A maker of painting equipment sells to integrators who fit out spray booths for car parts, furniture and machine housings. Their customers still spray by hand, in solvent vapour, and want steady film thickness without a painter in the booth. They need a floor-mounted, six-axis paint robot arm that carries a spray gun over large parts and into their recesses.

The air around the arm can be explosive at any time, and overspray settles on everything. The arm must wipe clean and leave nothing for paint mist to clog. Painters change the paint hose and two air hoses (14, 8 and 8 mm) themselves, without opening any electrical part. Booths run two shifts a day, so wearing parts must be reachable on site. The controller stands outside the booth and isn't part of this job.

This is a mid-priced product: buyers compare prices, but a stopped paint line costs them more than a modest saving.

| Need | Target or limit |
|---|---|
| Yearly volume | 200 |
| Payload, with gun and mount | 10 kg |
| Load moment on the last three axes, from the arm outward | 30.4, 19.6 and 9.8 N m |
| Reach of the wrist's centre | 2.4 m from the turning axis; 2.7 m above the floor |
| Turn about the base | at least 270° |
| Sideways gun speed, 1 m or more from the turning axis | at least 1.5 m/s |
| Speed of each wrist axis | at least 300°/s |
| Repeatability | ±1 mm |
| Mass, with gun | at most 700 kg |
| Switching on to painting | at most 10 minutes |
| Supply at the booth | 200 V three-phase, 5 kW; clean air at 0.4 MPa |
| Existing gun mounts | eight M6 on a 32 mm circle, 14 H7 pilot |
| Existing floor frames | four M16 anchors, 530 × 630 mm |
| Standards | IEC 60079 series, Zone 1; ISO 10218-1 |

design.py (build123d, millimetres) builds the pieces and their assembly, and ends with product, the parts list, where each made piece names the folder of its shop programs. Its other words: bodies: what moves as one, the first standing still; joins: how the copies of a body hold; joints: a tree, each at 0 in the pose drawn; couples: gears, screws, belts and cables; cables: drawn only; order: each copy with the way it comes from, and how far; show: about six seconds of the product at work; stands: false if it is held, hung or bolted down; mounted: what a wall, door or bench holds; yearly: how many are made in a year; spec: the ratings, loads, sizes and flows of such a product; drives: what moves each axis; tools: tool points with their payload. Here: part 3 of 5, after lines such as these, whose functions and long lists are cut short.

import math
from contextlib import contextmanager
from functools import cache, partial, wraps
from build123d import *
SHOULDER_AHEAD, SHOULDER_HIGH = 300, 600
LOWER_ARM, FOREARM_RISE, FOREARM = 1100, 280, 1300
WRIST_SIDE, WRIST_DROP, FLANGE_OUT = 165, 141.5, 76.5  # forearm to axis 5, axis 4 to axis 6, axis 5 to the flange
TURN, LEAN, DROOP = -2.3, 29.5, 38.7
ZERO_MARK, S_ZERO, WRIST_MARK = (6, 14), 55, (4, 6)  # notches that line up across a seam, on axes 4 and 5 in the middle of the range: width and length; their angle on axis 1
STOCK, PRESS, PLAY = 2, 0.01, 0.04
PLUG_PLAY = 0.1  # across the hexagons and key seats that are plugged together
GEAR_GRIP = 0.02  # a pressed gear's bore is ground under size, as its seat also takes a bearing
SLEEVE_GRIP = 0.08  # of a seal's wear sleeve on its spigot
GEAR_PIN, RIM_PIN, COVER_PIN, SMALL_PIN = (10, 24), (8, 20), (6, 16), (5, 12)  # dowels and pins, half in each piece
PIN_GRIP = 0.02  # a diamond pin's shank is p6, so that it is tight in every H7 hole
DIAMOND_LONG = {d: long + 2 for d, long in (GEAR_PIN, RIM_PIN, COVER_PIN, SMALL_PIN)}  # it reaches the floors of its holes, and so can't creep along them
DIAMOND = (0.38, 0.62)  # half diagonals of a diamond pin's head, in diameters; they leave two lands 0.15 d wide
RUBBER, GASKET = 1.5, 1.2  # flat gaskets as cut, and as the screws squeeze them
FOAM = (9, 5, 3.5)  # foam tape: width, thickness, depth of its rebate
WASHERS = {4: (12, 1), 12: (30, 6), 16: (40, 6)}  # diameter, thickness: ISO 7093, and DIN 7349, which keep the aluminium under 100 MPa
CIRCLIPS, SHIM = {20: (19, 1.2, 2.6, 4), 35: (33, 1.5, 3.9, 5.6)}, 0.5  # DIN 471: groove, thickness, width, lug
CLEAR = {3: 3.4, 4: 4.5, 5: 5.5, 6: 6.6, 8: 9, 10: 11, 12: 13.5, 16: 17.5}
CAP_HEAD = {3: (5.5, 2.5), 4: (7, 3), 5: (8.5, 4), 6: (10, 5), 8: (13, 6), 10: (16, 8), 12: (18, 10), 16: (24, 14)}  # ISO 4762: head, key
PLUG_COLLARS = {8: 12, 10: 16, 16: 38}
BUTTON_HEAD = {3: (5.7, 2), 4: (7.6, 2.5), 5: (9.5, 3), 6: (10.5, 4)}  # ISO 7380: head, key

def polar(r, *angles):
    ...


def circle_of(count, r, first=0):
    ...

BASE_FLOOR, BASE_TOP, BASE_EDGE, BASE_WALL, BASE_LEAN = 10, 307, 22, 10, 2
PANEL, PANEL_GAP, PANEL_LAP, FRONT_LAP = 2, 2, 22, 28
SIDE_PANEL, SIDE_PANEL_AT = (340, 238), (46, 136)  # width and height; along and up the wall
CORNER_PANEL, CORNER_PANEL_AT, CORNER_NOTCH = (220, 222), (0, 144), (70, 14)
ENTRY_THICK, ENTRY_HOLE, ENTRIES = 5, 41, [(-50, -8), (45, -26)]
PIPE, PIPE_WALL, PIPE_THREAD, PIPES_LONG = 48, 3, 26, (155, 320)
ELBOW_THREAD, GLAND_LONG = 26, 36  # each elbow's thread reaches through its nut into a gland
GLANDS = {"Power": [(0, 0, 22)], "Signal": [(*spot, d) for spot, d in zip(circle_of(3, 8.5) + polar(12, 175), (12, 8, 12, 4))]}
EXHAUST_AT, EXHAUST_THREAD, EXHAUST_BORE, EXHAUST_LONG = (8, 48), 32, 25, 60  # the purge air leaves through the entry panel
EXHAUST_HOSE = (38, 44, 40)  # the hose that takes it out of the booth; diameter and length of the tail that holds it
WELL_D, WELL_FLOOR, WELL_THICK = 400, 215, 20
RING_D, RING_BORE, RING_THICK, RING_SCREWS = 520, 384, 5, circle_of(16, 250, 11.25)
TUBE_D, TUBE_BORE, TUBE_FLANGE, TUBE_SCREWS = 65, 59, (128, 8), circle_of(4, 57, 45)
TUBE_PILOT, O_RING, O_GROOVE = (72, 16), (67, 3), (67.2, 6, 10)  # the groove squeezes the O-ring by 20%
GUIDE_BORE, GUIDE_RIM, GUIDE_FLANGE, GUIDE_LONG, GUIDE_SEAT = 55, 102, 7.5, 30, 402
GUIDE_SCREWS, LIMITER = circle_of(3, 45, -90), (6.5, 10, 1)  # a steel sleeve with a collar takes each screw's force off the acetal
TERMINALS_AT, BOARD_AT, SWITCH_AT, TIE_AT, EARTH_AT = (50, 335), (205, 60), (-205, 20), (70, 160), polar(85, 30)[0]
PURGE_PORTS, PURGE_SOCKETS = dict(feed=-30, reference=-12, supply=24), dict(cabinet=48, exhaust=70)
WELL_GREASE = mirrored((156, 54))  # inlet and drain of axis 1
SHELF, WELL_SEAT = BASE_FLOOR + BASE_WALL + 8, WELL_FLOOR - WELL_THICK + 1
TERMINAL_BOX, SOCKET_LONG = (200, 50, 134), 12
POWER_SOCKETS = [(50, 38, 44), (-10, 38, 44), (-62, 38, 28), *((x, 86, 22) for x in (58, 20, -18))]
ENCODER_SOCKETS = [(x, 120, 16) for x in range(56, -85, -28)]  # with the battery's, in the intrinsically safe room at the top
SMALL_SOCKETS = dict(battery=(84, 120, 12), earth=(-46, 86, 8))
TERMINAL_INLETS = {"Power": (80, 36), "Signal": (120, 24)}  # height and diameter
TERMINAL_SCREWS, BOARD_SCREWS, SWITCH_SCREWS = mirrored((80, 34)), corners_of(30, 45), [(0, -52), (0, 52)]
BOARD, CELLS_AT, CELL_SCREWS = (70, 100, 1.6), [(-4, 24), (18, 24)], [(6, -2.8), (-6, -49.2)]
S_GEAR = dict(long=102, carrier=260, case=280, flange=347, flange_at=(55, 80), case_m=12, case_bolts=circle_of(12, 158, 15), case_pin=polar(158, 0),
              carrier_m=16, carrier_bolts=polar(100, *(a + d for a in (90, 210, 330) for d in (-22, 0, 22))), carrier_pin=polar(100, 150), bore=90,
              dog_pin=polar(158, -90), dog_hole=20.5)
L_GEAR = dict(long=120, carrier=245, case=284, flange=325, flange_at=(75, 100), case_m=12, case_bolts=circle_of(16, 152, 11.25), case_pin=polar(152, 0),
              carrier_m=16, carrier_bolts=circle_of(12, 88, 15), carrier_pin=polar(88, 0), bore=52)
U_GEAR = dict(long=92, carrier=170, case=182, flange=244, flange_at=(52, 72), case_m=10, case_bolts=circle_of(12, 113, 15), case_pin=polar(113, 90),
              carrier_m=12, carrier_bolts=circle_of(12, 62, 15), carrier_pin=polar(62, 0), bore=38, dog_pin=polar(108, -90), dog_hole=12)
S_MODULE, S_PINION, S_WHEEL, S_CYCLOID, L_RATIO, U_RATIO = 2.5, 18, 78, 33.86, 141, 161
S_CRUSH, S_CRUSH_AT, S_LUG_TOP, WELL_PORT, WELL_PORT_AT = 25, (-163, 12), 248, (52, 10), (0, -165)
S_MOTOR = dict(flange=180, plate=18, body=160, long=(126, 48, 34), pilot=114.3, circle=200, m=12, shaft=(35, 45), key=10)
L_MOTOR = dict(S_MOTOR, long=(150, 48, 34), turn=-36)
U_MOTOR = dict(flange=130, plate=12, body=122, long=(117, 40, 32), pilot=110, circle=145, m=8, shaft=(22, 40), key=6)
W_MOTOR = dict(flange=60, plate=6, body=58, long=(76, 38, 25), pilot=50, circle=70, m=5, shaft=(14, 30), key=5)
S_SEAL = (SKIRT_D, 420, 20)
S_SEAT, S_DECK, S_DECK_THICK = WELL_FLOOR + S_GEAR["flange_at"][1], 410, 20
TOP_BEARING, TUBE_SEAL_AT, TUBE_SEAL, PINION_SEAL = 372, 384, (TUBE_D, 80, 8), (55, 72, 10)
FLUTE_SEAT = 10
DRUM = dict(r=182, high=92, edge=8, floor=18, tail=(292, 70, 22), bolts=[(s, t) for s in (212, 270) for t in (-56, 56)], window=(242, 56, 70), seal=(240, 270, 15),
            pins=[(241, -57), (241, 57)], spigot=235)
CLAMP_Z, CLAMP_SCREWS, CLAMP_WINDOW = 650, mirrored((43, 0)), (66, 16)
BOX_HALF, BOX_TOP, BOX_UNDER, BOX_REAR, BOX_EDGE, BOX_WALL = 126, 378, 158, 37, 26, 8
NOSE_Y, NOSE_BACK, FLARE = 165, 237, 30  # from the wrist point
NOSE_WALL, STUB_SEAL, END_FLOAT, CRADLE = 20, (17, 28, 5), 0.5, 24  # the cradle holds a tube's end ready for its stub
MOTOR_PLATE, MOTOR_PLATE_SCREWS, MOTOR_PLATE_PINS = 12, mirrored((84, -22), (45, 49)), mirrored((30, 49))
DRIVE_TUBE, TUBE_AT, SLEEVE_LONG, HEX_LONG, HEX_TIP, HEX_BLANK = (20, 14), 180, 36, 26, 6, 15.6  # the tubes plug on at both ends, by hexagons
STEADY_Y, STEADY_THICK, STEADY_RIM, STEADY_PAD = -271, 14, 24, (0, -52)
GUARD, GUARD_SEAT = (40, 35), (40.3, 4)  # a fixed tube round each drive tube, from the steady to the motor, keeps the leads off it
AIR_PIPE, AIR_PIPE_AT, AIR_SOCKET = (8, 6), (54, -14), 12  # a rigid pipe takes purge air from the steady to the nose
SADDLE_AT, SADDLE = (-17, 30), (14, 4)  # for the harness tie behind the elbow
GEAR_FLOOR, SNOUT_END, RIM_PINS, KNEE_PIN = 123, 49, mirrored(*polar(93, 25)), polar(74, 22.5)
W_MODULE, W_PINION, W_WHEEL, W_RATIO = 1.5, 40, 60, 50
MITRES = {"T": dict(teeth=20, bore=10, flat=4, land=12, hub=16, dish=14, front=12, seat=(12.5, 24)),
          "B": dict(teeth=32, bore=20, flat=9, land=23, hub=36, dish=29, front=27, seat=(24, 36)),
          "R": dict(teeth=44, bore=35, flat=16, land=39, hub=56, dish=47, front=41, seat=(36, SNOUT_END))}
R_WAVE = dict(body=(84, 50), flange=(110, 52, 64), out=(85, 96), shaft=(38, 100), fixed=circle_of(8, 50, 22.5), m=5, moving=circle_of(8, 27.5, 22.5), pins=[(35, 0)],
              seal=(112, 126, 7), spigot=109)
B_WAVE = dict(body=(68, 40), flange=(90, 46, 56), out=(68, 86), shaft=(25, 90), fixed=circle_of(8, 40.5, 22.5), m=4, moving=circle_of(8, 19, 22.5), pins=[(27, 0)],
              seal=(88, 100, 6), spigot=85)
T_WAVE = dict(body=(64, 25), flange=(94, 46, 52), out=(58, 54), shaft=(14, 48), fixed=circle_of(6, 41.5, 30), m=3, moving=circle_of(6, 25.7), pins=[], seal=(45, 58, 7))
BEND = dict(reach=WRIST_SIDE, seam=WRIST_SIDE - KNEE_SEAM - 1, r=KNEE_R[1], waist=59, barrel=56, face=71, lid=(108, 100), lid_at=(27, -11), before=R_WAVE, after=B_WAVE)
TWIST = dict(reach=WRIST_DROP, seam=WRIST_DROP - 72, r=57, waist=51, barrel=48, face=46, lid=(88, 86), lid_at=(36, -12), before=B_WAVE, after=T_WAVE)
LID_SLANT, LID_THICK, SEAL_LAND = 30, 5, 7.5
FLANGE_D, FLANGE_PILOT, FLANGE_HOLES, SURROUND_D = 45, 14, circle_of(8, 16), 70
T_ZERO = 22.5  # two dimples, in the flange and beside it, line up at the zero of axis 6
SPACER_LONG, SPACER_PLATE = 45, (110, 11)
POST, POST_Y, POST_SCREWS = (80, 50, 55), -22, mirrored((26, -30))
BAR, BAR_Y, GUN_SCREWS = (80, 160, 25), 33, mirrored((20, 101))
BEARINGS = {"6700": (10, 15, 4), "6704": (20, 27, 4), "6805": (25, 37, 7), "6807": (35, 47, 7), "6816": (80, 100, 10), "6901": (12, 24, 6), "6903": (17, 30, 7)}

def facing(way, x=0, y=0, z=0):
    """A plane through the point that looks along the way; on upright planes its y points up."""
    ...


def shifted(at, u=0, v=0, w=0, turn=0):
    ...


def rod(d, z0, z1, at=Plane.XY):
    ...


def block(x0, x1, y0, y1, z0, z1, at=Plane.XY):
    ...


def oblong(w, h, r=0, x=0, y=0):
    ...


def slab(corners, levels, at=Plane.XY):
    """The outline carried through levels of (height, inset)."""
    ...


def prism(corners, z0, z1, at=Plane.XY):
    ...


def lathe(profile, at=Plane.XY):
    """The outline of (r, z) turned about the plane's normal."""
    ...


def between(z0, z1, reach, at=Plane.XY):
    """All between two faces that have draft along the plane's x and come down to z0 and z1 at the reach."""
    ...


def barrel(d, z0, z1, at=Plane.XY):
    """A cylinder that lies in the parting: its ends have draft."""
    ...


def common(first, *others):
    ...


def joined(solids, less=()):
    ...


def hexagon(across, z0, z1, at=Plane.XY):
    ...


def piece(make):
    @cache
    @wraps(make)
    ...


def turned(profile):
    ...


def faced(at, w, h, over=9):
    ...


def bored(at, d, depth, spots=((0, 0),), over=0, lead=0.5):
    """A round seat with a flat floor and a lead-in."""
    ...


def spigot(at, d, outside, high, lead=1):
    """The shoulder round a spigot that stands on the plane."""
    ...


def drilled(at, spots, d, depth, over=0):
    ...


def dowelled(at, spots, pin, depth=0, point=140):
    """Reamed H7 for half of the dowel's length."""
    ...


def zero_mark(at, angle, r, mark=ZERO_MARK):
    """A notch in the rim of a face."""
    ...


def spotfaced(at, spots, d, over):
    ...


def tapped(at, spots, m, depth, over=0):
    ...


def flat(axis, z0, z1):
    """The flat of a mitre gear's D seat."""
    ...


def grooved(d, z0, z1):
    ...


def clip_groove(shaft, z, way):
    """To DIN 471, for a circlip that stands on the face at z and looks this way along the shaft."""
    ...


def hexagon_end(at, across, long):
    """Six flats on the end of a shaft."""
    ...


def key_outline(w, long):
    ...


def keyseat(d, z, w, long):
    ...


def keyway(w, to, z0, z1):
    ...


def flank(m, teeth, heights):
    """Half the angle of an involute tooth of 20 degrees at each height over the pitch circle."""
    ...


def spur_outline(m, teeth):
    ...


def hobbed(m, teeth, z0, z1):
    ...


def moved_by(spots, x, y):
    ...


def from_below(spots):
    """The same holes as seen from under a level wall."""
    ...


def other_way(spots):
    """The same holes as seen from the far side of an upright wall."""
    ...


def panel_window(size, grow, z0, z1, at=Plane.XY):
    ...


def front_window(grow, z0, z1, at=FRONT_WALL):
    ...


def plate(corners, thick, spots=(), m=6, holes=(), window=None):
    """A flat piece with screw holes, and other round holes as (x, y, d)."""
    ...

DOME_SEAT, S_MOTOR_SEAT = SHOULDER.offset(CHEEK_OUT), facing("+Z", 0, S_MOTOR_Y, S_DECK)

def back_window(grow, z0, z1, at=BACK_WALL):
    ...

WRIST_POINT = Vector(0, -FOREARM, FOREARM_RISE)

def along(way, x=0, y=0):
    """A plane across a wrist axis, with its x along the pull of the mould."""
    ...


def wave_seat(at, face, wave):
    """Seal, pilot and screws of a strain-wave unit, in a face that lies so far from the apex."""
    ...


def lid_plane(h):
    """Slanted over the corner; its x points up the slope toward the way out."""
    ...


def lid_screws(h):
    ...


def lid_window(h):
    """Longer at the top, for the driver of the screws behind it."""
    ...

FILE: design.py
def housing_form(h, wall):
    lid, (long, high), r, seam = lid_plane(h), h["lid"], h["r"] - wall, h["seam"]
    with BuildPart() as form:
        with BuildSketch():
            with BuildLine():
                Polyline((-80, h["waist"] - wall - 24), (-80, 0), (seam + 9, 0), (seam + 9, r), (seam - 6, r))
                Spline((seam - 6, r), (0, h["waist"] - wall), (-80, h["waist"] - wall - 24), tangents=((-1, -0.03), (-1, -0.4)))
            make_face()
        revolve(axis=Axis.X)
        if not wall:
            add(between(-200, seam + 1, r, along("+X")), mode=Mode.INTERSECT)
            add(barrel(h["before"]["spigot"] + 2 * STOCK, 0, seam + SEAL_LAND + 1, along("+X")))
            add(barrel(2 * h["barrel"], 0, h["face"] + 1, along("+Y")))
            pad = [(long / 2 + 1.2, 0), (long / 2, high / 2, 9), (-long / 2, high / 2, 9), (-long / 2 - 1.2, 0), (-long / 2, -high / 2, 9), (long / 2, -high / 2, 9)]
            add(slab(pad, [(-42, 12), (-14, 0), (6, 0)], lid))
        add(between(-200, 1 - 1.4 * wall, high / 2, shifted(lid, turn=90)), mode=Mode.INTERSECT)
    return form.part


def output_face(h):
    return h["reach"] - h["before"]["out"][1]


def housing_hollows(h):
    before, after, face = h["before"], h["after"], output_face(h)
    with BuildPart() as room:
        add(common(housing_form(h, 8), block(-100, face - 10, -100, 100, -100, 100)))
        add(block(-100, 100, after["flange"][1] - 13, 100, -100, 100), mode=Mode.SUBTRACT)
        add([rod(14, -14, 0, shifted(lid_plane(h), *s)) for s in lid_screws(h)], mode=Mode.SUBTRACT)
        add(prism(lid_window(h), -16, 6, lid_plane(h)))
        add(rod(after["body"][0] - 4, 0, h["face"] + 14, facing("+Y")))
        r, hole = before["out"][0] / 2 - 3, before["shaft"][0] / 2 + 2
        add(lathe([(0, 0), (hole, 0), (hole, face + STOCK), (r, face + STOCK), (r, h["seam"] + 15), (0, h["seam"] + 15)], facing("+X")))
    return [room.part]


def housing(h, skin, hollows):
    before, after, face, seam = h["before"], h["after"], output_face(h), h["seam"]
    inlet, outlet, lid = facing("+X"), facing("+Y"), lid_plane(h)
    with BuildPart() as shell:
        add(skin)
        add(hollows, mode=Mode.SUBTRACT)
        spigot(inlet.offset(seam), before["spigot"], 2 * h["r"] + 4, SEAL_LAND)
        zero_mark(inlet.offset(seam), 0, h["r"] + 0.5, WRIST_MARK)
        bored(inlet.offset(seam + SEAL_LAND), before["spigot"] - 2, 0, over=5)
        bored(inlet.offset(seam + SEAL_LAND), before["out"][0], seam + SEAL_LAND - face)
        drilled(inlet.offset(face), before["moving"], CLEAR[before["m"]], 11)
        dowelled(inlet.offset(face), before["pins"], SMALL_PIN)
        spotfaced(facing("-X", face - 9), other_way(before["moving"]), CAP_HEAD[before["m"]][0] + 1, 100)
        bored(outlet.offset(h["face"]), 2 * h["barrel"] + 4, 0, over=14)
        if after is T_WAVE:
            tapped(outlet.offset(h["face"]), after["fixed"], 4, 10)
        else:
            wave_seat(outlet, h["face"], after)
            zero_mark(outlet.offset(h["face"]), 270, h["barrel"] + 0.5, WRIST_MARK)
        bored(outlet.offset(after["flange"][1]), after["body"][0] + (after is B_WAVE), after["flange"][1] - 20, lead=0)
        faced(lid, h["lid"][0] + 40, h["lid"][1] + 20, 5)
        tapped(lid, lid_screws(h), 4, 9)
    return shell.part


bend_skin, bend_hollows = cache(lambda: housing_form(BEND, 0)), cache(lambda: housing_hollows(BEND))
twist_skin, twist_hollows = cache(lambda: housing_form(TWIST, 0)), cache(lambda: housing_hollows(TWIST))


@piece
def make_bend_housing():
    return housing(BEND, bend_skin(), bend_hollows())


@piece
def make_twist_housing():
    return housing(TWIST, twist_skin(), twist_hollows())


@piece
def make_bend_lid():
    return plate(oblong(*BEND["lid"], 9), LID_THICK, lid_screws(BEND), 4)


@piece
def make_twist_lid():
    return plate(oblong(*TWIST["lid"], 9), LID_THICK, lid_screws(TWIST), 4)


@piece
def make_bend_gasket():
    return plate(oblong(*BEND["lid"], 9), RUBBER, lid_screws(BEND), 4, window=lid_window(BEND))


@piece
def make_twist_gasket():
    return plate(oblong(*TWIST["lid"], 9), RUBBER, lid_screws(TWIST), 4, window=lid_window(TWIST))


@piece
def make_tool_flange():
    (d, z), r = T_WAVE["out"], FLANGE_D / 2
    with BuildPart() as flange:
        turned([(0, z - 2), (9.5, z - 2), (10 - PLAY / 2, z - 1.5), (10 - PLAY / 2, z), (d / 2, z), (d / 2, z + 5), (r, z + 5), (r, FLANGE_OUT - 1), (r - 0.5, FLANGE_OUT),
                (FLANGE_PILOT / 2 + 0.5, FLANGE_OUT), (FLANGE_PILOT / 2, FLANGE_OUT - 0.5), (FLANGE_PILOT / 2, FLANGE_OUT - 7), (0, FLANGE_OUT - 7)])
        tapped(facing("+Z", z=FLANGE_OUT), FLANGE_HOLES, 6, 9)
        drilled(facing("+Z", z=FLANGE_OUT), polar(r - 2.5, T_ZERO), 2, 0.5)
        drilled(facing("-Z", z=z), T_WAVE["moving"], CLEAR[3], 5.5)
    return flange.part


@piece
def make_flange_cap():
    (d, _, z), (_, seal_d, seal_w), r, end = T_WAVE["flange"], T_WAVE["seal"], SURROUND_D / 2, FLANGE_OUT - 0.5
    with BuildPart() as cap:
        turned([(30, z), (d / 2, z), (d / 2, z + 4.5), (d / 2 - 0.5, z + 5), (r, z + 5), (r, end - 1), (r - 1, end), (FLANGE_D / 2 + 1, end), (FLANGE_D / 2 + 1, end - 5),
                (seal_d / 2, end - 5), (seal_d / 2, end - 5 - seal_w), (30, end - 6 - seal_w)])
        drilled(facing("-Z", z=z), T_WAVE["fixed"], CLEAR[4], 5.5)
        drilled(facing("+Z", z=end), polar(FLANGE_D / 2 + 3.5, T_ZERO), 2, 0.5)
    return cap.part


# ======== Drive shafts and spur gears. Lengths count from the apex of the mitre gears at the front.
def stepped(*steps, bore=(), tip=0):
    """Turns a shaft from (diameter, from, to), with a lead-in on each step that faces an end, and a cone as long as the tip on the last."""
    def side(rows, out):
        points = []
        for k, (d, z0, z1) in enumerate(rows):
            r, c = d / 2, 0.4 * out
            points += [(r - c, z0), (r, z0 + 0.4)] if not k or (d - rows[k - 1][0]) * out > 1.2 else [(r, z0)]
            points += [(r, z1 - 0.4), (r - c, z1)] if k + 1 == len(rows) or (d - rows[k + 1][0]) * out > 1.2 else [(r, z1)]
        return points
    outside, (d, _, end) = side(steps, 1), steps[-1]
    if tip:
        outside[-2:] = (d / 2, end - tip), (d / 2 - tip / 2, end)
    turned(outside + (side(bore, -1)[::-1] if bore else [(0, end), (0, steps[0][1])]))


SEAT_R, SEAT_B, SEAT_T = (MITRES[k]["seat"] for k in "RBT")
WHEEL_LONG, WHEEL_FACE, PINION_LONG = 17, 12, 30
WHEEL_AT = {"R": GEAR_FLOOR, "B": GEAR_FLOOR + WHEEL_LONG}
PINION_AT = GEAR_FLOOR + 4.5
COLLAR = PINION_AT + PINION_LONG
SLEEVE_AT = FOREARM + BOX_REAR + MOTOR_PLATE - 4 - SLEEVE_LONG
STEADY_AT, STEADY_COLLAR = FOREARM + STEADY_Y - GUARD_SEAT[1] - BEARINGS["6805"][2], (28, 24)
HEX, HEX_AT = DRIVE_TUBE[1], TUBE_AT - END_FLOAT
STUB_TAIL = (17 + PRESS, NOSE_Y, HEX_AT), (HEX_BLANK, HEX_AT, HEX_AT + HEX_LONG)
WHEEL_RECESS = (52, 4.5)
WHEEL_CLIPS = {"R": WHEEL_AT["B"] - WHEEL_RECESS[1], "B": WHEEL_AT["B"] + WHEEL_LONG}
KEYS_AT = {"R": WHEEL_AT["R"] + 6, "B": WHEEL_AT["B"] + 8}
# The twist stub's front bearing takes its mitre's thrust; a thrust washer on the bend tube's end takes its weight, with 0.1 of play.
BEND_TUBE_END, THRUST_WASHER = WHEEL_CLIPS["B"] + 2.5, (12, 24, 1.5)
TWIST_COLLAR = BEND_TUBE_END + THRUST_WASHER[2] + 0.1
CROSS_BEARING, DROP_BEARING = R_WAVE["shaft"][1] - 4, B_WAVE["shaft"][1] - 4
SET_SCREW = facing("-X", -12, 0, SLEEVE_AT + SLEEVE_LONG - 10)


def gear_seat(axis, reach=0):
    """The seat of a mitre gear, at the near end or so far from it. The gear slides on, so that nothing squeezes the thin bearing under it."""
    d, (z0, z1) = MITRES[axis]["bore"] - PLAY, MITRES[axis]["seat"]
    return (d, reach - z1, reach - z0) if reach else (d, z0, z1)


def gear_groove(axis, reach=0):
    z = MITRES[axis]["front"] - SHIM
    return clip_groove(MITRES[axis]["bore"], *((reach - z, 1) if reach else (z, -1)))


def gear_end(axis, reach=0):
    """The flat that drives a mitre gear, and the groove or thread that holds it."""
    _, z0, z1 = gear_seat(axis, reach)
    flat(axis, z0, z1)
    if axis == "T":
        tapped(facing("+Z", z=z1) if reach else facing("-Z", z=z0), [(0, 0)], 4, 11)
    else:
        grooved(*gear_groove(axis, reach))


@piece
def make_roll_tube():
    (a, b), end = SEAT_R, WHEEL_AT["B"]
    with BuildPart() as tube:
        stepped(gear_seat("R"), (35 + PRESS, b, b + 7), (39, b + 7, GEAR_FLOOR - 7), (35 + PRESS, GEAR_FLOOR - 7, GEAR_FLOOR), (35 - PLAY, GEAR_FLOOR, end),
                bore=((27, a, a + 4), (25, a + 4, end - 4), (27, end - 4, end)))
        gear_end("R")
        keyseat(35, KEYS_AT["R"], 4, 12)
        grooved(*clip_groove(35, WHEEL_CLIPS["R"], 1))
    return tube.part


@piece
def make_bend_tube():
    (a, b), end = SEAT_B, BEND_TUBE_END
    with BuildPart() as tube:
        stepped(gear_seat("B"), (20 + PRESS, b, b + 4), (22, b + 4, WHEEL_AT["B"] - 4), (20 + PRESS, WHEEL_AT["B"] - 4, end), bore=((15, a, a + 4), (13, a + 4, end)))
        gear_end("B")
        keyseat(20, KEYS_AT["B"], 4, 12)
        grooved(*clip_groove(20, WHEEL_CLIPS["B"], 1))
    return tube.part


@piece
def make_cross_tube():
    """Carries the drive of axis 5 through axis 4."""
    (a, b), end = SEAT_B, WRIST_SIDE - SEAT_B[0]
    with BuildPart() as tube:
        stepped(gear_seat("B"), (20 + PRESS, b, b + 4), (22, b + 4, CROSS_BEARING), (20 + PRESS, CROSS_BEARING, WRIST_SIDE - b), gear_seat("B", WRIST_SIDE),
                bore=((15, a, a + 4), (13, a + 4, end - 4), (15, end - 4, end)))
        gear_end("B")
        gear_end("B", WRIST_SIDE)
    return tube.part


def twist_shaft(reach, far):
    b = SEAT_T[1]
    with BuildPart() as shaft:
        stepped(gear_seat("T"), (10 + PRESS, b, b + 4), (12, b + 4, far), (10 + PRESS, far, reach - b), gear_seat("T", reach))
        gear_end("T")
        gear_end("T", reach)
    return shaft.part


@piece
def make_cross_shaft():
    """Carries the drive of axis 6 through axis 4."""
    return twist_shaft(WRIST_SIDE, WRIST_SIDE - SEAT_T[1] - 4)


@piece
def make_drop_shaft():
    """Carries the drive of axis 6 through axis 5."""
    return twist_shaft(WRIST_DROP, DROP_BEARING)


def gear_spacer(axis, reach, bearing_at):
    """From the far bearing's inner ring to the far gear's shim."""
    size, z0 = MITRES[axis], bearing_at + 4
    r, inner, z1 = size["land"] / 2, size["bore"] / 2 + 0.05, reach - size["seat"][1]
    with BuildPart() as spacer:
        turned([(inner + 0.2, z0), (r, z0), (r, z1), (inner + 0.2, z1), (inner, z1 - 0.2), (inner, z0 + 0.2)])
    return spacer.part


@piece
def make_cross_spacer():
    return gear_spacer("B", WRIST_SIDE, CROSS_BEARING)


@piece
def make_drop_spacer():
    return gear_spacer("T", WRIST_DROP, DROP_BEARING)


@piece
def make_twist_stub():
    b = SEAT_T[1]
    with BuildPart() as shaft:
        stepped(gear_seat("T"), (10 + PRESS, b, b + 4), (12, b + 4, TWIST_COLLAR), (20, TWIST_COLLAR, NOSE_Y), *STUB_TAIL, tip=HEX_TIP)
        gear_end("T")
        hexagon_end(facing("+Z", z=HEX_AT + HEX_LONG), HEX - PLUG_PLAY, HEX_LONG)
    return shaft.part


@piece
def make_pinion_stub():
    with BuildPart() as shaft:
        stepped((12 + PRESS, GEAR_FLOOR - 6, GEAR_FLOOR), (15 + PRESS, GEAR_FLOOR, COLLAR), (20, COLLAR, NOSE_Y), *STUB_TAIL, tip=HEX_TIP)
        keyseat(15, PINION_AT + PINION_LONG / 2, 4, 12)
        hexagon_end(facing("+Z", z=HEX_AT + HEX_LONG), HEX - PLUG_PLAY, HEX_LONG)
    return shaft.part


TUBE_SOCKETS = (TUBE_AT, TUBE_AT + HEX_LONG), (SLEEVE_AT - END_FLOAT - HEX_LONG, SLEEVE_AT - END_FLOAT)


@piece
def make_drive_tube():
    """Its bearing in the steady locates it; its ends float on the hardened hexagons, in molybdenum paste."""
    with BuildPart() as tube:
        add(rod(DRIVE_TUBE[0], TUBE_AT, SLEEVE_AT - END_FLOAT) - rod(DRIVE_TUBE[1], TUBE_AT, SLEEVE_AT))
        add([hexagon(HEX, *ends) for ends in TUBE_SOCKETS], mode=Mode.SUBTRACT)
    return tube.part


@piece
def make_tube_collar():
    """The steady's bearing is pressed on to it, up to its shoulder, and goes in with the tube."""
    (d, _, wide), (shoulder, long), inner = BEARINGS["6805"], STEADY_COLLAR, DRIVE_TUBE[0] / 2 + 0.05
    r, end = (d + PRESS) / 2, long - 2
    with BuildPart() as collar:
        turned([(inner + 0.4, -2), (r - 0.5, -2), (r, -1), (r, wide), (shoulder / 2, wide), (shoulder / 2, end - 0.5), (shoulder / 2 - 0.5, end), (inner + 0.4, end), (inner, end - 0.4), (inner, -1.6)])
    return collar.part


@piece
def make_motor_sleeve():
    (d, long), end, r, nib, tip = W_MOTOR["shaft"], SLEEVE_AT + SLEEVE_LONG, 12, HEX_BLANK / 2, SLEEVE_AT - HEX_LONG
    with BuildPart() as sleeve:
        turned([(0, tip), (nib - HEX_TIP / 2, tip), (nib, tip + HEX_TIP), (nib, SLEEVE_AT), (r, SLEEVE_AT), (r, end - 1), (r - 1, end),
                (d / 2 + 0.8, end), (d / 2, end - 0.8), (d / 2, end - long), (0, end - long)])
        keyway(W_MOTOR["key"] + PLUG_PLAY, d / 2 + 2.3, end - long + 6, end)
        hexagon_end(facing("-Z", z=tip), HEX - PLUG_PLAY, HEX_LONG)
        tapped(SET_SCREW, [(0, 0)], 5, 7, over=0.5)
    return sleeve.part


def spur(teeth, bore, hub, long, face, land=None, grip=GEAR_GRIP, recess=None):
    """With a land, the hub touches only the inner ring of the bearing before it; a recess takes a circlip."""
    r, inner, back = W_MODULE * (teeth + 2) / 2, (bore - grip) / 2, long - (recess[1] if recess else 0)
    end = [(land / 2, 0), (land / 2, 0.8), (hub / 2, 0.8)] if land else [(hub / 2, 0)]
    dish = [(recess[0] / 2, long), (recess[0] / 2, back)] if recess else []
    with BuildPart() as gear:
        turned([(inner + 0.4, 0), *end, (hub / 2, long - face), (r, long - face), (r, long), *dish, (inner + 0.4, back), (inner, back - 0.4), (inner, 0.4)])
        keyway(4, bore / 2 + 2.2, 0, long)
        hobbed(W_MODULE, teeth, long - face, long)
    return gear.part


@piece
def make_roll_wheel():
    return spur(W_WHEEL, 35, 45, WHEEL_LONG, WHEEL_FACE, 39, grip=0, recess=WHEEL_RECESS)


@piece
def make_bend_wheel():
    return spur(W_WHEEL, 20, 29, WHEEL_LONG, WHEEL_FACE, 23)


@piece
def make_wrist_pinion():
    return spur(W_PINION, 15, 26, PINION_LONG, WHEEL_FACE + 1)


S_TEETH, S_NECK, S_LAND = (-90, -68), (36, -48), PINION_SEAL[0] - 0.1  # under the motor's face; the neck lets the hob run out


@piece
def make_turn_pinion():
    (d, long), r, (z0, z1), (neck, hub) = S_MOTOR["shaft"], S_MODULE * (S_PINION + 2) / 2, S_TEETH, S_NECK
    land = S_LAND / 2  # the teeth pass through the seal, and a cone leads its lip on to the ground land
    with BuildPart() as pinion:
        turned([(7.5, z0), (r, z0), (r, z1), (neck / 2, z1), (neck / 2, hub), (r, hub), (r, -26), (land, -20), (land, -6.5), (land - 0.5, -6), (d / 2 + 0.5, -6), (d / 2, -6.5),
                (d / 2, -long), (4.5, -long), (4.5, -long - 18), (7.5, -long - 18)])
        keyway(S_MOTOR["key"], d / 2 + 3.3, -long + 3, -6)
        hobbed(S_MODULE, S_PINION, z0, z1)
    return pinion.part


# ======== Gun mount; z points away from the flange, y where the gun sprays
@piece
def make_gun_spacer():
    (d, t), r, pilot = SPACER_PLATE, SURROUND_D / 2, (FLANGE_PILOT - PLAY) / 2
    with BuildPart() as spacer:
        turned([(0, -5), (pilot - 0.5, -5), (pilot, -4.5), (pilot, 0), (r - 0.5, 0), (r, 0.5), (r, SPACER_LONG - t), (d / 2 - 1, SPACER_LONG - t), (d / 2, SPACER_LONG - t + 1),
                (d / 2, SPACER_LONG - 1), (d / 2 - 1, SPACER_LONG), (0, SPACER_LONG)])
        end = facing("+Z", z=SPACER_LONG)
        spotfaced(end.offset(-22), FLANGE_HOLES[::2], 11, 22)
        drilled(end.offset(-22), FLANGE_HOLES[::2], CLEAR[6], 23.5)
        tapped(end, POST_SCREWS, 6, t + 2)
    return spacer.part


@piece
def make_gun_post():
    with BuildPart() as post:
        with Locations((0, POST_Y)):
            Box(*POST, align=(Align.CENTER, Align.CENTER, Align.MIN))
        drilled(facing("+Z", z=POST[2]), POST_SCREWS, CLEAR[6], POST[2] + 1)
        drilled(facing("+X", POST[0] / 2, POST_Y + 6, 24), [(0, 0)], 14, POST[0] + 1)
    return post.part


@piece
def make_gun_bar():
    top = facing("+Z", z=BAR[2])
    with BuildPart() as bar:
        with Locations((0, BAR_Y)):
            Box(*BAR, align=(Align.CENTER, Align.CENTER, Align.MIN))
        spotfaced(top.offset(-10), POST_SCREWS + GUN_SCREWS, 11, 10)
        drilled(top.offset(-10), POST_SCREWS + GUN_SCREWS, CLEAR[6], BAR[2] - 9)
    return bar.part


# ======== Bought parts, to their catalogue sizes
@cache
def make_screw(m, long, button=False):
    d, key = (BUTTON_HEAD if button else CAP_HEAD)[m]
    high, tip = (0.55 * m if button else m), min(0.12 * m, 0.6)
    crown = [(d / 2, 0.15 * high), (0.4 * d, 0.65 * high), (0.26 * d, high)] if button else [(d / 2, 0.9 * m), (d / 2 - 0.08 * m, m)]
    with BuildPart() as screw:
        add(lathe([(0, -long), (m / 2 - tip, -long), (m / 2, tip - long), (m / 2, 0), (d / 2, 0), *crown, (0, high)]))
        add(hexagon(key, 0.45 * high, high), mode=Mode.SUBTRACT)
    return screw.part


@cache
def make_plug(m):
    """A screw plug with a collar and a hexagon socket."""
    return joined([rod(m, -8, 0), rod(PLUG_COLLARS[m], 0, 3)], [hexagon(m / 2, -2, 3)])


@cache
def make_relief_plug():
    """Its spring-loaded ball lets warm grease out."""
    return joined([rod(16, -14, 0), rod(18, 0, 2)], [hexagon(8, -4, 2), rod(6, -14, -7)])


@cache
def make_well_cap():
    d, high = WELL_PORT
    return lathe([(d / 2 - 2, 0), (d / 2, 0), (d / 2, high - 1), (d / 2 - 1, high), (0, high), (0, high - 2), (d / 2 - 2, high - 2)])


@cache
def make_o_ring():
    bore, cord = O_RING
    return Solid.make_torus((bore + cord) / 2, cord / 2)


@cache
def make_limiter():
    d, collar, thick = LIMITER
    return joined([rod(d + 4 * PRESS, -GUIDE_FLANGE, 0), rod(collar, 0, thick)], [rod(CLEAR[4], -GUIDE_FLANGE, thick)])


@cache
def make_shim(axis):
    return rod(MITRES[axis]["land"], 0, SHIM) - rod(MITRES[axis]["bore"] + 0.1, 0, SHIM)


@cache
def make_thrust_washer():
    d, outside, thick = THRUST_WASHER
    return rod(outside, 0, thick) - rod(d + 0.2, 0, thick)


@cache
def make_circlip(shaft):
    d, thick, wide, lug = CIRCLIPS[shaft]
    eyes = polar((d + lug) / 2, *(side * math.degrees((lug + 2) / (d + lug)) for side in (1, -1)))
    with BuildPart() as clip:
        with BuildSketch():
            with Locations((-wide / 4, 0)):
                Circle(d / 2 + 0.75 * wide)
            with Locations(*eyes):
                Circle(lug / 2 - 0.1)
                Circle(lug / 5, mode=Mode.SUBTRACT)
            Circle(d / 2, mode=Mode.SUBTRACT)
            Rectangle(d, 2.6, align=(Align.MIN, Align.CENTER), mode=Mode.SUBTRACT)
        extrude(amount=thick)
    return clip.part


@cache
def make_set_screw():
    return joined([lathe([(0, -5), (1.9, -5), (2.5, -4.4), (2.5, 0), (0, 0)])], [hexagon(2.5, -2, 0)])


@cache
def make_grease_outlet():
    """A bulkhead fitting for a tube, shut by a screw plug."""
    return joined([rod(10, -10, 0), hexagon(14, 0, 3), rod(9, 3, 5)], [hexagon(4, 1, 5), rod(4, -10, -2)])


@cache
def make_nipple():
    return joined([rod(10, -9, 0), hexagon(17, 0, 8), lathe([(0, 8), (5, 8), (3, 12), (4, 14), (2.5, 17), (0, 17)])])


@cache
def make_nut(m, across, high):
    return joined([hexagon(across, 0, high)], [rod(m, 0, high)])


@cache
def make_dowel(d, long):
    r, c = (d + PRESS) / 2, d / 10
    return lathe([(0, 0), (r - c, 0), (r, c), (r, long - c), (r - c, long), (0, long)])


@cache
def make_diamond_pin(d):
    """Its shank is pressed in. Its head bears on two lands across y, and is free along x."""
    long = DIAMOND_LONG[d]
    shank, head, c, half = (d + PIN_GRIP) / 2, (d - PLAY) / 2, max(d / 10, 0.6), long / 2
    wide, high = (d * share for share in DIAMOND)
    with BuildPart() as pin:
        add(lathe([(0, half), (head, half), (head, long - c), (head - c, long), (0, long)]))
        add(prism([(wide, 0), (0, high), (-wide, 0), (0, -high)], half, long), mode=Mode.INTERSECT)
        add(lathe([(0, 0), (shank - c, 0), (shank, c), (shank, half), (0, half)]))
    return pin.part

@cache
def make_wear_sleeve(d, bore, long):
    """Its lead-in, at the top, takes the seal's lip."""
    r, inner = d / 2, (bore - SLEEVE_GRIP) / 2
    return lathe([(inner + 0.3, 0), (r, 0), (r, long - 2), (r - 0.8, long), (inner, long), (inner, 0.3)])


@cache
def make_washer(m):
    d, thick = WASHERS[m]
    return joined([rod(d, 0, thick)], [rod(m + (1 if m > 8 else 0.3), 0, thick)])


@cache
def make_key():
    return prism(key_outline(4, 12), -2, 2)


@cache
def make_ring(size, outer):
    (d, big, wide), thin = BEARINGS[size], size[1] != "9"
    r = (d + (0.45 if thin else 0.32) * (big - d)) / 2 + 0.03 * outer
    race = [(r, 0), *[(r, 0.3 * wide), (r + 0.1 * wide, wide / 2), (r, 0.7 * wide)] * thin, (r, wide)]
    seat, lead = (big / 2, -0.2) if outer else (d / 2, 0.2)
    return lathe([*race, (seat + lead, wide), (seat, wide - 0.2), (seat, 0.2), (seat + lead, 0)])


@cache
def make_seal(d, big, wide):
    r, t = d / 2, min(wide / 4, 2.5)
    return lathe([(big / 2, 0), (big / 2, wide), (r + 1, wide), (r, wide / 2), (r + 1, wide / 4), (r + 1 + t, wide / 4), (r + 1 + t, wide - t), (big / 2 - t, wide - t), (big / 2 - t, 0)])


def d_seat(size, z0, z1):
    d = size["bore"]
    return common(rod(d, z0, z1), block(-d, size["flat"] + PLAY / 2, -d, d, z0, z1))


@cache
def make_mitre(axis):
    """Straight teeth, 7 wide, about an apex at the origin; the bore is H7 and has a flat."""
    size, m, root2 = MITRES[axis], W_MODULE, math.sqrt(2)
    teeth, z0, z1, r = size["teeth"], size["front"], size["seat"][1] - SHIM, m * size["teeth"] / 2
    side = [(h / root2, t * root2 - 0.03 / r) for h, t in flank(m, teeth * root2, [m * h for h in (-1.25, -0.2, 1)])]
    tooth = [(h, -t) for h, t in side] + side[::-1]
    spots = [polar((r + h) / (r - h), 360 * k / teeth + math.degrees(t))[0] for k in range(teeth) for h, t in tooth]
    toe, e = r - 7 / root2, 1.4 * m / root2
    inner = e * toe / r
    with BuildPart() as gear:
        add(Solid.make_loft([Wire.make_polygon([(x * z, y * z, z) for x, y in spots]) for z in (toe - 2, r + 3)], ruled=True))
        add(rod(2 * r + 4, r + 2.5, z1))
        dish, hub, land = (size[word] / 2 for word in ("dish", "hub", "land"))
        add(lathe([(0, z0), (dish, z0), (toe - inner, toe + inner), (toe + inner, toe - inner), (r + e, r - e), (r - e - 2, r + e + 2),
                   (hub, max(r + e + 2, z1 - 5)), (hub, z1 - 1), (land, z1 - 1), (land, z1), (0, z1)]), mode=Mode.INTERSECT)
        add(d_seat(size, 0, z1), mode=Mode.SUBTRACT)
    return gear.part


MOTORS = {"Turn": S_MOTOR, "Shoulder": L_MOTOR, "Elbow": U_MOTOR, "Wrist": W_MOTOR}


def motor_ends(motor):
    a, b, c = motor["long"]
    return a, a + b, a + b + c


def sockets(motor):
    """Where the power and the encoder lead leave their plugs: (x, z, size)."""
    a, b, c = motor_ends(motor)
    size = 12 + motor["body"] // 8
    return (motor["body"] / 2 + size, a - size, size), (motor["body"] / 2 + size - 4, (b + c) / 2, 16)


def motor_case(motor, z0, z1):
    half, cut = motor["body"] / 2, motor["body"] * 0.27
    return prism([(a * x, b * y, 2) for a, b, order in ((1, 1, 1), (-1, 1, -1), (-1, -1, 1), (1, -1, -1)) for x, y in ((half, half - cut), (half - cut, half))[::order]], z0, z1)


@cache
def make_stator(name):
    motor = MOTORS[name]
    (end, _, _), d, (x, z, size) = motor_ends(motor), motor["shaft"][0], sockets(motor)[0]
    with BuildPart() as stator:
        add([common(block(*(s * motor["flange"] / 2 for s in (-1, 1, -1, 1)), 0, motor["plate"]), rod(motor["circle"] + 2.4 * motor["m"], 0, 30)), motor_case(motor, 1, end)])
        add([rod(motor["pilot"] - PLAY, -3, 1), block(0, x, -size / 2, size / 2, z - size / 2, z + size / 2)])
        add([rod(d + 0.1, -4, end), rod(0.56 * motor["body"] + 1, motor["plate"] + 9.9, end - 9.9)], mode=Mode.SUBTRACT)
        add([rod(CLEAR[motor["m"]], 0, 30, shifted(Plane.XY, *s)) for s in circle_of(4, motor["circle"] / 2, 45)], mode=Mode.SUBTRACT)
    return stator.part


@cache
def make_brake(name):
    motor = MOTORS[name]
    a, b, _ = motor_ends(motor)
    return joined([motor_case(motor, a, b)], [rod(motor["shaft"][0] + 1, a, b), rod(0.7 * motor["body"] + 2, a + 9.7, a + 14.3)])


@cache
def make_encoder(name):
    motor = MOTORS[name]
    (_, b, c), r, (x, z, size) = motor_ends(motor), 0.44 * motor["body"], sockets(motor)[1]
    return joined([lathe([(0, b), (r, b), (r, c - 4), (r - 4, c), (0, c)]), block(0, x, -size / 2, size / 2, z - size / 2, z + size / 2)], [rod(motor["shaft"][0] + 1, b, b + 8), rod(42, b + 7, b + 12)])


@cache
def make_rotor(name):
    """Shaft and key, magnets, brake disc and code disc."""
    motor = MOTORS[name]
    (a, b, _), (d, long), key = motor_ends(motor), motor["shaft"], motor["key"]
    with BuildPart() as rotor:
        add([rod(d - PLAY / 2, -long, b + 10), rod(0.56 * motor["body"], motor["plate"] + 10, a - 10), rod(0.7 * motor["body"], a + 10, a + 14), rod(40, b + 9, b + 10)])
        add(block(0, d / 2 + 0.3 * key + 0.1, PLAY / 2 - key / 2, key / 2 - PLAY / 2, 5 - long, -9))
        if name != "Wrist":
            add(rod(8, -long, 20 - long), mode=Mode.SUBTRACT)
    return rotor.part


GEARS = {"Turn": S_GEAR, "Shoulder": L_GEAR, "Elbow": U_GEAR}


def main_bearing(gear, gap):
    r = gear["carrier"] / 2 - 8 + gap
    return [(r, 14 + gap), (r - 4, 20 + gap), (r - 4, gear["long"] - 20 - gap), (r, gear["long"] - 14 - gap)]


@cache
def make_carrier(name):
    gear = GEARS[name]
    r, long = gear["carrier"] / 2 - PLAY / 2, gear["long"]
    with BuildPart() as carrier:
        add(lathe([(gear["bore"] / 2, 0), (r - 1, 0), (r, 1), (r, 8), (r - 8 + PLAY / 2, 8), *main_bearing(gear, 0), (r - 8 + PLAY / 2, long - 2), (gear["bore"] / 2, long - 2)]))
        add([rod(gear["carrier_m"], 0, 2 * gear["carrier_m"], shifted(Plane.XY, *s)) for s in gear["carrier_bolts"]], mode=Mode.SUBTRACT)
        add([rod(GEAR_PIN[0], 0, 15, shifted(Plane.XY, *s)) for s in gear["carrier_pin"]], mode=Mode.SUBTRACT)
    return carrier.part


@cache
def make_case(name):
    gear = GEARS[name]
    r, (z0, z1), inner = gear["case"] / 2 - PLAY / 2, gear["flange_at"], gear["carrier"] / 2 - 7.95
    with BuildPart() as case:
        add(lathe([(inner, 9), (r, 9), (r, z0), (gear["flange"] / 2, z0), (gear["flange"] / 2, z1), (r, z1), (r, gear["long"] - 1), (r - 1, gear["long"]), (inner, gear["long"]), *main_bearing(gear, 0.05)[::-1]]))
        add([rod(CLEAR[gear["case_m"]], z0, z1, shifted(Plane.XY, *s)) for s in gear["case_bolts"]], mode=Mode.SUBTRACT)
        add([rod(d, z0, z1, shifted(Plane.XY, *s)) for d, spots in ((GEAR_PIN[0], gear["case_pin"]), (gear.get("dog_hole"), gear.get("dog_pin", []))) for s in spots], mode=Mode.SUBTRACT)
    return case.part


@cache
def make_centre_gear():
    z = S_DECK + S_TEETH[0] + 1 - WELL_FLOOR
    seat = TOP_BEARING - WELL_FLOOR
    with BuildPart() as gear:
        add(Solid.extrude(Pos(0, 0, z) * spur_outline(S_MODULE, S_WHEEL), (0, 0, 20)))
        add(lathe([(0, 55), (S_GEAR["bore"] / 2 - 0.05, 55), (S_GEAR["bore"] / 2 - 0.05, z + 1), (43, z + 1), (43, seat), (40 + PRESS / 2, seat), (40 + PRESS / 2, seat + 10), (0, seat + 10)]))
        add(rod(TUBE_D + 5, 0, 200), mode=Mode.SUBTRACT)
    return gear.part


INPUTS = {"Shoulder": (50, 30, 105), "Elbow": (36, 22, 78)}  # sleeve, pinion, length from the motor's face


@cache
def make_input_gear(name):
    (sleeve, pinion, end), (d, long), key = INPUTS[name], MOTORS[name]["shaft"], MOTORS[name]["key"]
    with BuildPart() as gear:
        add(lathe([(7, -end), (pinion / 2, -end), (pinion / 2, -long - 12), (sleeve / 2 - 1, -long - 12), (sleeve / 2, -long - 10), (sleeve / 2, -4), (d / 2, -4), (d / 2, -long), (4.5, -long), (4.5, -long - 18), (7, -long - 18)]))
        add(block(0, d / 2 + 0.3 * key + 0.3, -key / 2, key / 2, 3 - long, 0), mode=Mode.SUBTRACT)
    return gear.part


WAVES = {"Roll": R_WAVE, "Bend": B_WAVE, "Twist": T_WAVE}


@cache
def make_wave_case(name):
    wave = WAVES[name]
    (body, z), (d, z0, z1), shaft = wave["body"], wave["flange"], wave["shaft"][0] / 2 + 0.05
    with BuildPart() as case:
        add(lathe([(shaft, z), (body / 2 - 1, z), (body / 2 - PLAY / 2, z + 1), (body / 2 - PLAY / 2, z0), (d / 2 - PLAY / 2, z0), (d / 2 - PLAY / 2, z1), (shaft, z1)]))
        add([rod(CLEAR[4], z0, z1, shifted(Plane.XY, *s)) for s in wave["fixed"]], mode=Mode.SUBTRACT)
        add(wave_hub(wave, 0.05), mode=Mode.SUBTRACT)
    return case.part


def wave_hub(wave, gap):
    """The output's part inside the crossed-roller bearing."""
    r, z = wave["out"][0] / 2 - 1 + gap, wave["flange"][2]
    deep = 8 if wave is not T_WAVE else 14
    return lathe([(0, z - deep - gap), (r, z - deep - gap), (r, z - 5), (r + 2, z - 3), (r, z - 1), (r, z + 1), (0, z + 1)])


@cache
def make_wave_output(name):
    wave = WAVES[name]
    d, end = wave["out"]
    with BuildPart() as output:
        add([wave_hub(wave, 0), rod(d - PLAY, wave["flange"][2] + 0.2, end)])
        add([rod(wave["shaft"][0] + 0.1, 0, wave["shaft"][1] + 0.5), rod(20, end - 3, end)], mode=Mode.SUBTRACT)
        add([rod(d, end - 10, end, shifted(Plane.XY, *s)) for d, spots in ((wave["m"], wave["moving"]), (SMALL_PIN[0], wave["pins"])) for s in spots], mode=Mode.SUBTRACT)
    return output.part


@cache
def make_wave_input(name):
    wave, mitre = WAVES[name], MITRES[name[0]]
    (d, end), (z0, z1), bore = wave["shaft"], mitre["seat"], {"Roll": 27, "Bend": 15}.get(name)
    with BuildPart() as shaft:
        add([rod(*gear_seat(name[0])), rod(d, z1, end)])
        add(block(mitre["flat"], d, -d, d, z0, z1), mode=Mode.SUBTRACT)
        if bore:
            groove, a, b = gear_groove(name[0])
            add([rod(bore - 2, z0, end), rod(bore - PRESS, z0, z0 + 4), rod(bore - PRESS, end - 4, end), rod(d, a, b) - rod(groove, a, b)], mode=Mode.SUBTRACT)
        else:
            add(rod(4, z0, z0 + 11), mode=Mode.SUBTRACT)
    return shaft.part


@cache
def make_eye_bolt():
    """DIN 580 M16."""
    with BuildPart() as eye:
        add([rod(16, -27, 0), lathe([(0, 0), (17.5, 0), (17.5, 6), (12, 13), (0, 13)])])
        with Locations((0, 0, 33)):
            Torus(24.5, 7, rotation=(0, 90, 0))
    return eye.part


def elbow_end(angle):
    c, s = polar(1, angle)[0]
    return Plane((44 * (1 - c), 0, 14 + 44 * s), (c, 0, -s), (s, 0, c))


@cache
def make_conduit_elbow(angle):
    def run(d):
        return [rod(d, -ELBOW_THREAD, 14), Solid.revolve(Face(Wire.make_circle(d / 2, Plane.XY.offset(14))), angle, Axis((44, 0, 14), (0, 1, 0))), rod(d, 0, 6, elbow_end(angle))]
    end = elbow_end(angle)
    return joined([*run(40), hexagon(52, 0, 12), rod(56, 2, 14, end), hexagon(60, 14, 32, end)], [*run(33), rod(33, 0, 8, end), rod(PIPE, 8, 32, end)])


@cache
def make_cable_gland(name):
    holes = [rod(d, 22, GLAND_LONG, shifted(Plane.XY, x, y)) for x, y, d in GLANDS[name]]
    return joined([hexagon(46, 0, 14), rod(44, 14, 26), hexagon(41, 26, GLAND_LONG)], [rod(40, 0, 16), rod(33, 16, 22), *holes])


@cache
def make_exhaust_valve():
    """Its poppet opens at 1 kPa; the switch on its end makes when 250 L/min pass its orifice."""
    body = [rod(EXHAUST_THREAD, -ENTRY_THICK - 7, 0), hexagon(41, 0, 10), rod(40, 10, EXHAUST_LONG - 16), rod(24, EXHAUST_LONG - 16, EXHAUST_LONG)]
    return joined(body, [rod(EXHAUST_BORE, -ENTRY_THICK - 7, 40), rod(20, -30, 30, facing("+X", z=27))])


@cache
def make_hose_tail():
    """Screwed on to the exhaust valve; its sleeve clamps the hose."""
    _, d, long = EXHAUST_HOSE
    return joined([hexagon(41, 0, 10), rod(d, 10, long)], [rod(EXHAUST_THREAD, 0, 8), rod(EXHAUST_BORE, 8, long)])


@cache
def make_terminal_unit():
    wide, deep, high = TERMINAL_BOX
    with BuildPart() as unit:
        add([block(-wide / 2 + 8, wide / 2 - 8, -18, deep / 2 + 18, 0, 10), prism(oblong(wide, deep, 5), 10, high)])
        add([rod(d, 0, SOCKET_LONG, facing("-Y", x, -deep / 2, z)) for x, z, d in [*POWER_SOCKETS, *ENCODER_SOCKETS, *SMALL_SOCKETS.values()]])
        add([rod(d, 0, 6, facing("-X", -wide / 2, 0, z)) for z, d in TERMINAL_INLETS.values()])
        add([rod(CLEAR[5], 0, 10, shifted(Plane.XY, *s)) for s in TERMINAL_SCREWS], mode=Mode.SUBTRACT)
    return unit.part


@cache
def make_purge_unit():
    """Manifold with its regulator, and switches for low and high pressure, which weigh the room's air against that at the reference port."""
    with BuildPart() as unit:
        add([block(-22, 22, -62, 62, 0, 26), rod(38, 26, 78, shifted(Plane.XY, 0, -22)), block(-15, 15, 6, 42, 26, 84)])
        add([rod(16, 0, 30, facing("+X", 0, y, 13)) for y in PURGE_PORTS.values()])
        add([rod(CLEAR[5], 0, 26, shifted(Plane.XY, *s)) for s in SWITCH_SCREWS], mode=Mode.SUBTRACT)
    return unit.part


@cache
def make_spacer():
    return make_nut(3, 5.5, 15)


@cache
def make_harness_clamp():
    with BuildPart() as clamp:
        add(block(-50, 50, -10, 10, -40, 0))
        add([prism(oblong(*CLAMP_WINDOW, 0, 0, -23), -10, 10, facing("-Y")), *(rod(6, -12, 0, shifted(Plane.XY, *s)) for s in CLAMP_SCREWS)], mode=Mode.SUBTRACT)
    return clamp.part


@cache
def make_grommet():
    """Holds the bundle in the turret's window; the purge air passes between the leads and through the vents."""
    _, wide, high = DRUM["window"]
    return joined([prism(oblong(wide + 0.6, high + 0.6, 12), -10, 0)], [prism(oblong(30, 30, 5), -10, 0), *(prism(oblong(30, 8, 3.9, 0, v), -10, 0) for v in (-25, 25))])


@cache
def make_tie_saddle():
    d, high = SADDLE
    return joined([rod(6, -8, 0), hexagon(d, 0, high)])


@cache
def make_lock_washer():
    teeth = [block(5.8, 8, -0.5, 0.5, 0, 0.8, shifted(Plane.XY, turn=a)) for a in range(0, 360, 30)]
    return joined([rod(15, 0, 0.8)], [rod(8.4, 0, 0.8), *teeth])


@cache
def make_earth_lug():
    return joined([rod(16, 0, 1.5), block(-13, 0, -4, 4, 0, 1.5), rod(8, 10, 24, facing("-X", z=4.5))], [rod(8.4, 0, 1.5)])


@cache
def make_tube_fitting():
    return joined([rod(10, -10, 0), hexagon(14, 0, 7), rod(11, 7, 18)], [rod(4, -10, 18)])


@cache
def make_pipe_union():
    """Push-in sockets for the air pipe in front and for its hose behind."""
    floor = AIR_SOCKET - STEADY_THICK
    return joined([rod(12, -STEADY_THICK, 0), hexagon(14, 0, 6), rod(11, 6, 18)], [rod(AIR_PIPE[0] + 0.1, -STEADY_THICK, floor), rod(4, floor, 18)])


WINDOWS = {"Foam tape": back_window, "Front tape": front_window, "Side tape": partial(panel_window, SIDE_PANEL), "Corner tape": partial(panel_window, CORNER_PANEL)}


@cache
def make_foam_tape(name):
    window = WINDOWS[name]
    return joined([window(FOAM[0] + 0.5, -PANEL - FOAM[1], -PANEL, Plane.XY)], [window(0.5, -10, 0, Plane.XY)])


@cache
def make_union(m):
    """A bulkhead union for a paint or air hose."""
    return joined([rod(m, -16, 0), hexagon(m + 5, 0, 7), lathe([(0, 7), (m / 2 + 3, 7), (m / 2 + 3, 2 * m), (m / 2, 2 * m + 5), (0, 2 * m + 5)]), rod(m - 3, -16 - 1.6 * m, -16)], [rod(m / 2, -60, 60)])


GUN_AXIS = facing("+Y", 0, BAR_Y + BAR[1] / 2, 77)


@cache
def make_gun():
    seat = SPACER_LONG + POST[2]
    with BuildPart() as gun:
        add(prism(oblong(80, 2 * (seat - 77), 8), -24, 0, GUN_AXIS))
        add(lathe([(0, 0), (42, 0), (42, 8), (38, 14), (33, 16), (33, 44), (30, 46), (30, 56), (32, 57), (32, 68), (24, 72), (12, 74), (4, 82), (0, 82)], GUN_AXIS))
        for turn in (-60, 60, 180):  # horns of the air cap
            add(prism(oblong(16, 20, 3, 30), 52, 98, shifted(GUN_AXIS, turn=turn + 90)))
        add(rod(16, -44, -24, GUN_AXIS))
        add([rod(6, seat - 12, seat, shifted(Plane.XY, *s)) for s in GUN_SCREWS], mode=Mode.SUBTRACT)
    return gun.part


# ======== Where each copy sits, what it moves with, and the order in which it goes in
AT, BODIES, JOINS, ORDER, PIECES = {}, {}, [], [[]], {}
GROUND, TURRET = Location(), Rot(0, 0, TURN)
LOWER = TURRET * Pos(0, -SHOULDER_AHEAD, SHOULDER_HIGH) * Rot(-LEAN, 0, 0)
UPPER = LOWER * Pos(0, 0, LOWER_ARM) * Rot(LEAN + DROOP, 0, 0)
WRIST = UPPER * Pos(WRIST_POINT)
BENT = WRIST * Pos(-WRIST_SIDE, 0, 0) * Rot(-DROOP, 0, 0)
TWISTED = BENT * Plane((0, WRIST_DROP, 0), (0, -1, 0), (1, 0, 0)).location


def on(frame, at=Plane.XY):
    return Plane(frame * at.location)


def listed(vector):
    return [round(v, 4) for v in vector]


def copy(name, body, at):
    AT.setdefault(name, []).append(at.location)
    BODIES.setdefault(body, []).append(f"{name}-{len(AT[name])}")
    return BODIES[body][-1]


def put(copies, *moves):
    """A step of the assembly; the moves lead from its place outward."""
    way = {"path": [listed(m) for m in moves]} if len(moves) > 1 else {"from": listed(moves[0].normalized()), "travel": round(moves[0].length)} if moves else {}
    ORDER[-1].append({"put": copies, **way})


def fit(name, body, at, travel=0, **joins):
    """One copy that comes along its own z."""
    new = copy(name, body, at)
    put([new], *([at.z_dir * travel] if travel else []))
    JOINS.extend([new, other, how] for how, other in joins.items())
    return new


@contextmanager
def bench(name, *moves):
    """What is built aside and goes in as one."""
    ORDER.append([])
    yield
    steps = ORDER.pop()
    ORDER[-1].append({"group": name, "steps": steps})
    put(["@" + name], *moves)


def bolt(m, long, body, at, spots=((0, 0),), button=False, travel=60, washers=False):
    """Every screw but the earth screw goes in with a sealing thread-lock."""
    if washers:
        put([copy(f"Washer M{m}", body, shifted(at, *s)) for s in spots], at.z_dir * travel)
        at = at.offset(WASHERS[m][1])
    name = f"{'Button screw' if button else 'Screw'} M{m}x{long}"
    PIECES[name] = {"bought": f"{'ISO7380' if button else 'ISO4762'} M{m}x{long}", "finish": "zinc steel" if button else "blackened steel"}
    put([copy(name, body, shifted(at, *s)) for s in spots], at.z_dir * (long + travel))


def diamond_pin(size, body, at, spots, host, travel=60, centre=(0, 0)):
    """Clocks a piece that a pilot or a dowel centres: its lands lie across the radius, so the two don't fight over their distance."""
    d, long = size[0], DIAMOND_LONG[size[0]]
    for x, y in spots:
        turn = math.degrees(math.atan2(y - centre[1], x - centre[0]))
        fit(f"Diamond pin {d}x{long}", body, shifted(at, x, y, -long / 2, turn), travel, press=host)


def pin_pair(size, body, at, spots, host, travel=60):
    """A round dowel places the piece, and a diamond pin clocks it."""
    name = "Dowel {}x{}".format(*size)
    PIECES[name] = {"bought": "ISO2338 {}x{}".format(*size)}
    fit(name, body, shifted(at, *spots[0], -size[1] / 2), travel, press=host)
    diamond_pin(size, body, at, spots[1:], host, travel, spots[0])


def bearing(size, at, z, travel, shaft, housing):
    """Shaft and housing are each (body, copy); without a copy, the seat is a sliding one."""
    rings = [copy(f"Bearing {size} {ring}", body, at.offset(z)) for ring, (body, _) in (("inner", shaft), ("outer", housing))]
    JOINS.extend([ring, seat, "press"] for ring, (_, seat) in zip(rings, (shaft, housing)) if seat)
    put(rings, at.z_dir * travel)


def servo(name, body, turning, at, shaft):
    put([copy(f"{name} {part}", body, at) for part in ("stator", "brake", "encoder")] + [rotor := copy(f"{name} rotor", turning, shaft)])
    return rotor


def cover(name, gasket, body, at, screws, m, travel):
    fit(gasket, body, at.offset(RUBBER), travel)
    fit(name, body, at.offset(GASKET), travel)
    bolt(m, 20, body, at.offset(GASKET + FLUTE_SEAT), screws, travel=travel)


def lid(name, gasket, body, at, travel):
    fit(gasket, body, at, travel)
    fit(name, body, at.offset(GASKET), travel)


def spur_mate(wheel, centre, wheel_teeth, teeth):
    """The pinion about this centre, with a gap toward the wheel's tooth."""
    spot = wheel.to_local_coords(centre)
    angle = math.degrees(math.atan2(spot.Y, spot.X))
    return shifted(wheel, *spot, turn=180 + 180 / teeth + angle * (1 + wheel_teeth / teeth))


def mitre_mate(gear, axis, size):
    """The mitre gear on this axis, in mesh with the given one."""
    angle = math.degrees(math.atan2(axis.cross(gear.x_dir).dot(gear.z_dir), axis.dot(gear.x_dir)))
    return shifted(Plane(gear.origin, gear.z_dir, axis), turn=180 / MITRES[size]["teeth"] - angle)


X, Y, Z = Vector(1, 0, 0), Vector(0, 1, 0), Vector(0, 0, 1)
SPOT = lambda spot, z: shifted(Plane.XY, *spot, z)
UNDER = facing("-Z", z=BASE_FLOOR)

# ---- Base: terminals, earth, purge unit and battery board; each is unscrewed through a panel
fit("Base", "base", Plane.XY)
put([copy("Terminal unit", "base", SPOT(TERMINALS_AT, SHELF))], Z * 5, X * -TERMINALS_AT[0], Y * -TERMINALS_AT[1], Z * -200)
bolt(5, 20, "base", SPOT(TERMINALS_AT, SHELF + 10), TERMINAL_SCREWS)
# The earth point is spot-faced and kept free of paint; the toothed washer lies between it and the lug
EARTH = shifted(facing("-Z", *EARTH_AT, WELL_SEAT), turn=90)
fit("Lock washer", "base", EARTH, 200)
fit("Earth lug", "base", EARTH.offset(0.8), 200)
bolt(8, 12, "base", EARTH.offset(2.3), travel=200)
put([copy("Purge unit", "base", SPOT(SWITCH_AT, SHELF))], Z * 50, X * -160)
bolt(5, 35, "base", SPOT(SWITCH_AT, SHELF + 26), SWITCH_SCREWS)
fit("Tie saddle", "base", SPOT(TIE_AT, SHELF), 60)
for spot in WELL_GREASE:
    fit("Tube fitting", "base", facing("-Z", *spot, WELL_FLOOR - WELL_THICK), 30)
with bench("battery unit", Z * 50, X * 160):
    fit("Battery board", "base", SPOT(BOARD_AT, SHELF + 15))
    put([copy("Spacer", "base", SPOT(s, SHELF)) for s in moved_by(BOARD_SCREWS, *BOARD_AT)], Z * -20)
    bolt(3, 8, "base", SPOT(BOARD_AT, SHELF + 15 + BOARD[2]), BOARD_SCREWS)
bolt(3, 25, "base", UNDER, from_below(moved_by(BOARD_SCREWS, *BOARD_AT)))

# ---- Axis 1
RING_SEAT, S_AXIS = Plane.XY.offset(BASE_TOP - RING_THICK), on(TURRET, Plane.XY.offset(WELL_FLOOR))
S_MOTOR_AT = on(TURRET, S_MOTOR_SEAT)
S_SHAFT = spur_mate(S_AXIS, S_MOTOR_AT.origin, S_WHEEL, S_PINION)
fit("Well cap", "base", SPOT(WELL_PORT_AT, WELL_SEAT), -40, press="Base-1")
diamond_pin(GEAR_PIN, "base", Plane.XY.offset(WELL_FLOOR), S_GEAR["carrier_pin"], "Base-1", 120)
fit("Turret seal", "base", RING_SEAT.offset(-S_SEAL[2]), 40, press="Base-1")
fit("Seal ring", "base", RING_SEAT, 20)
bolt(6, 12, "base", RING_SEAT.offset(RING_THICK), RING_SCREWS)
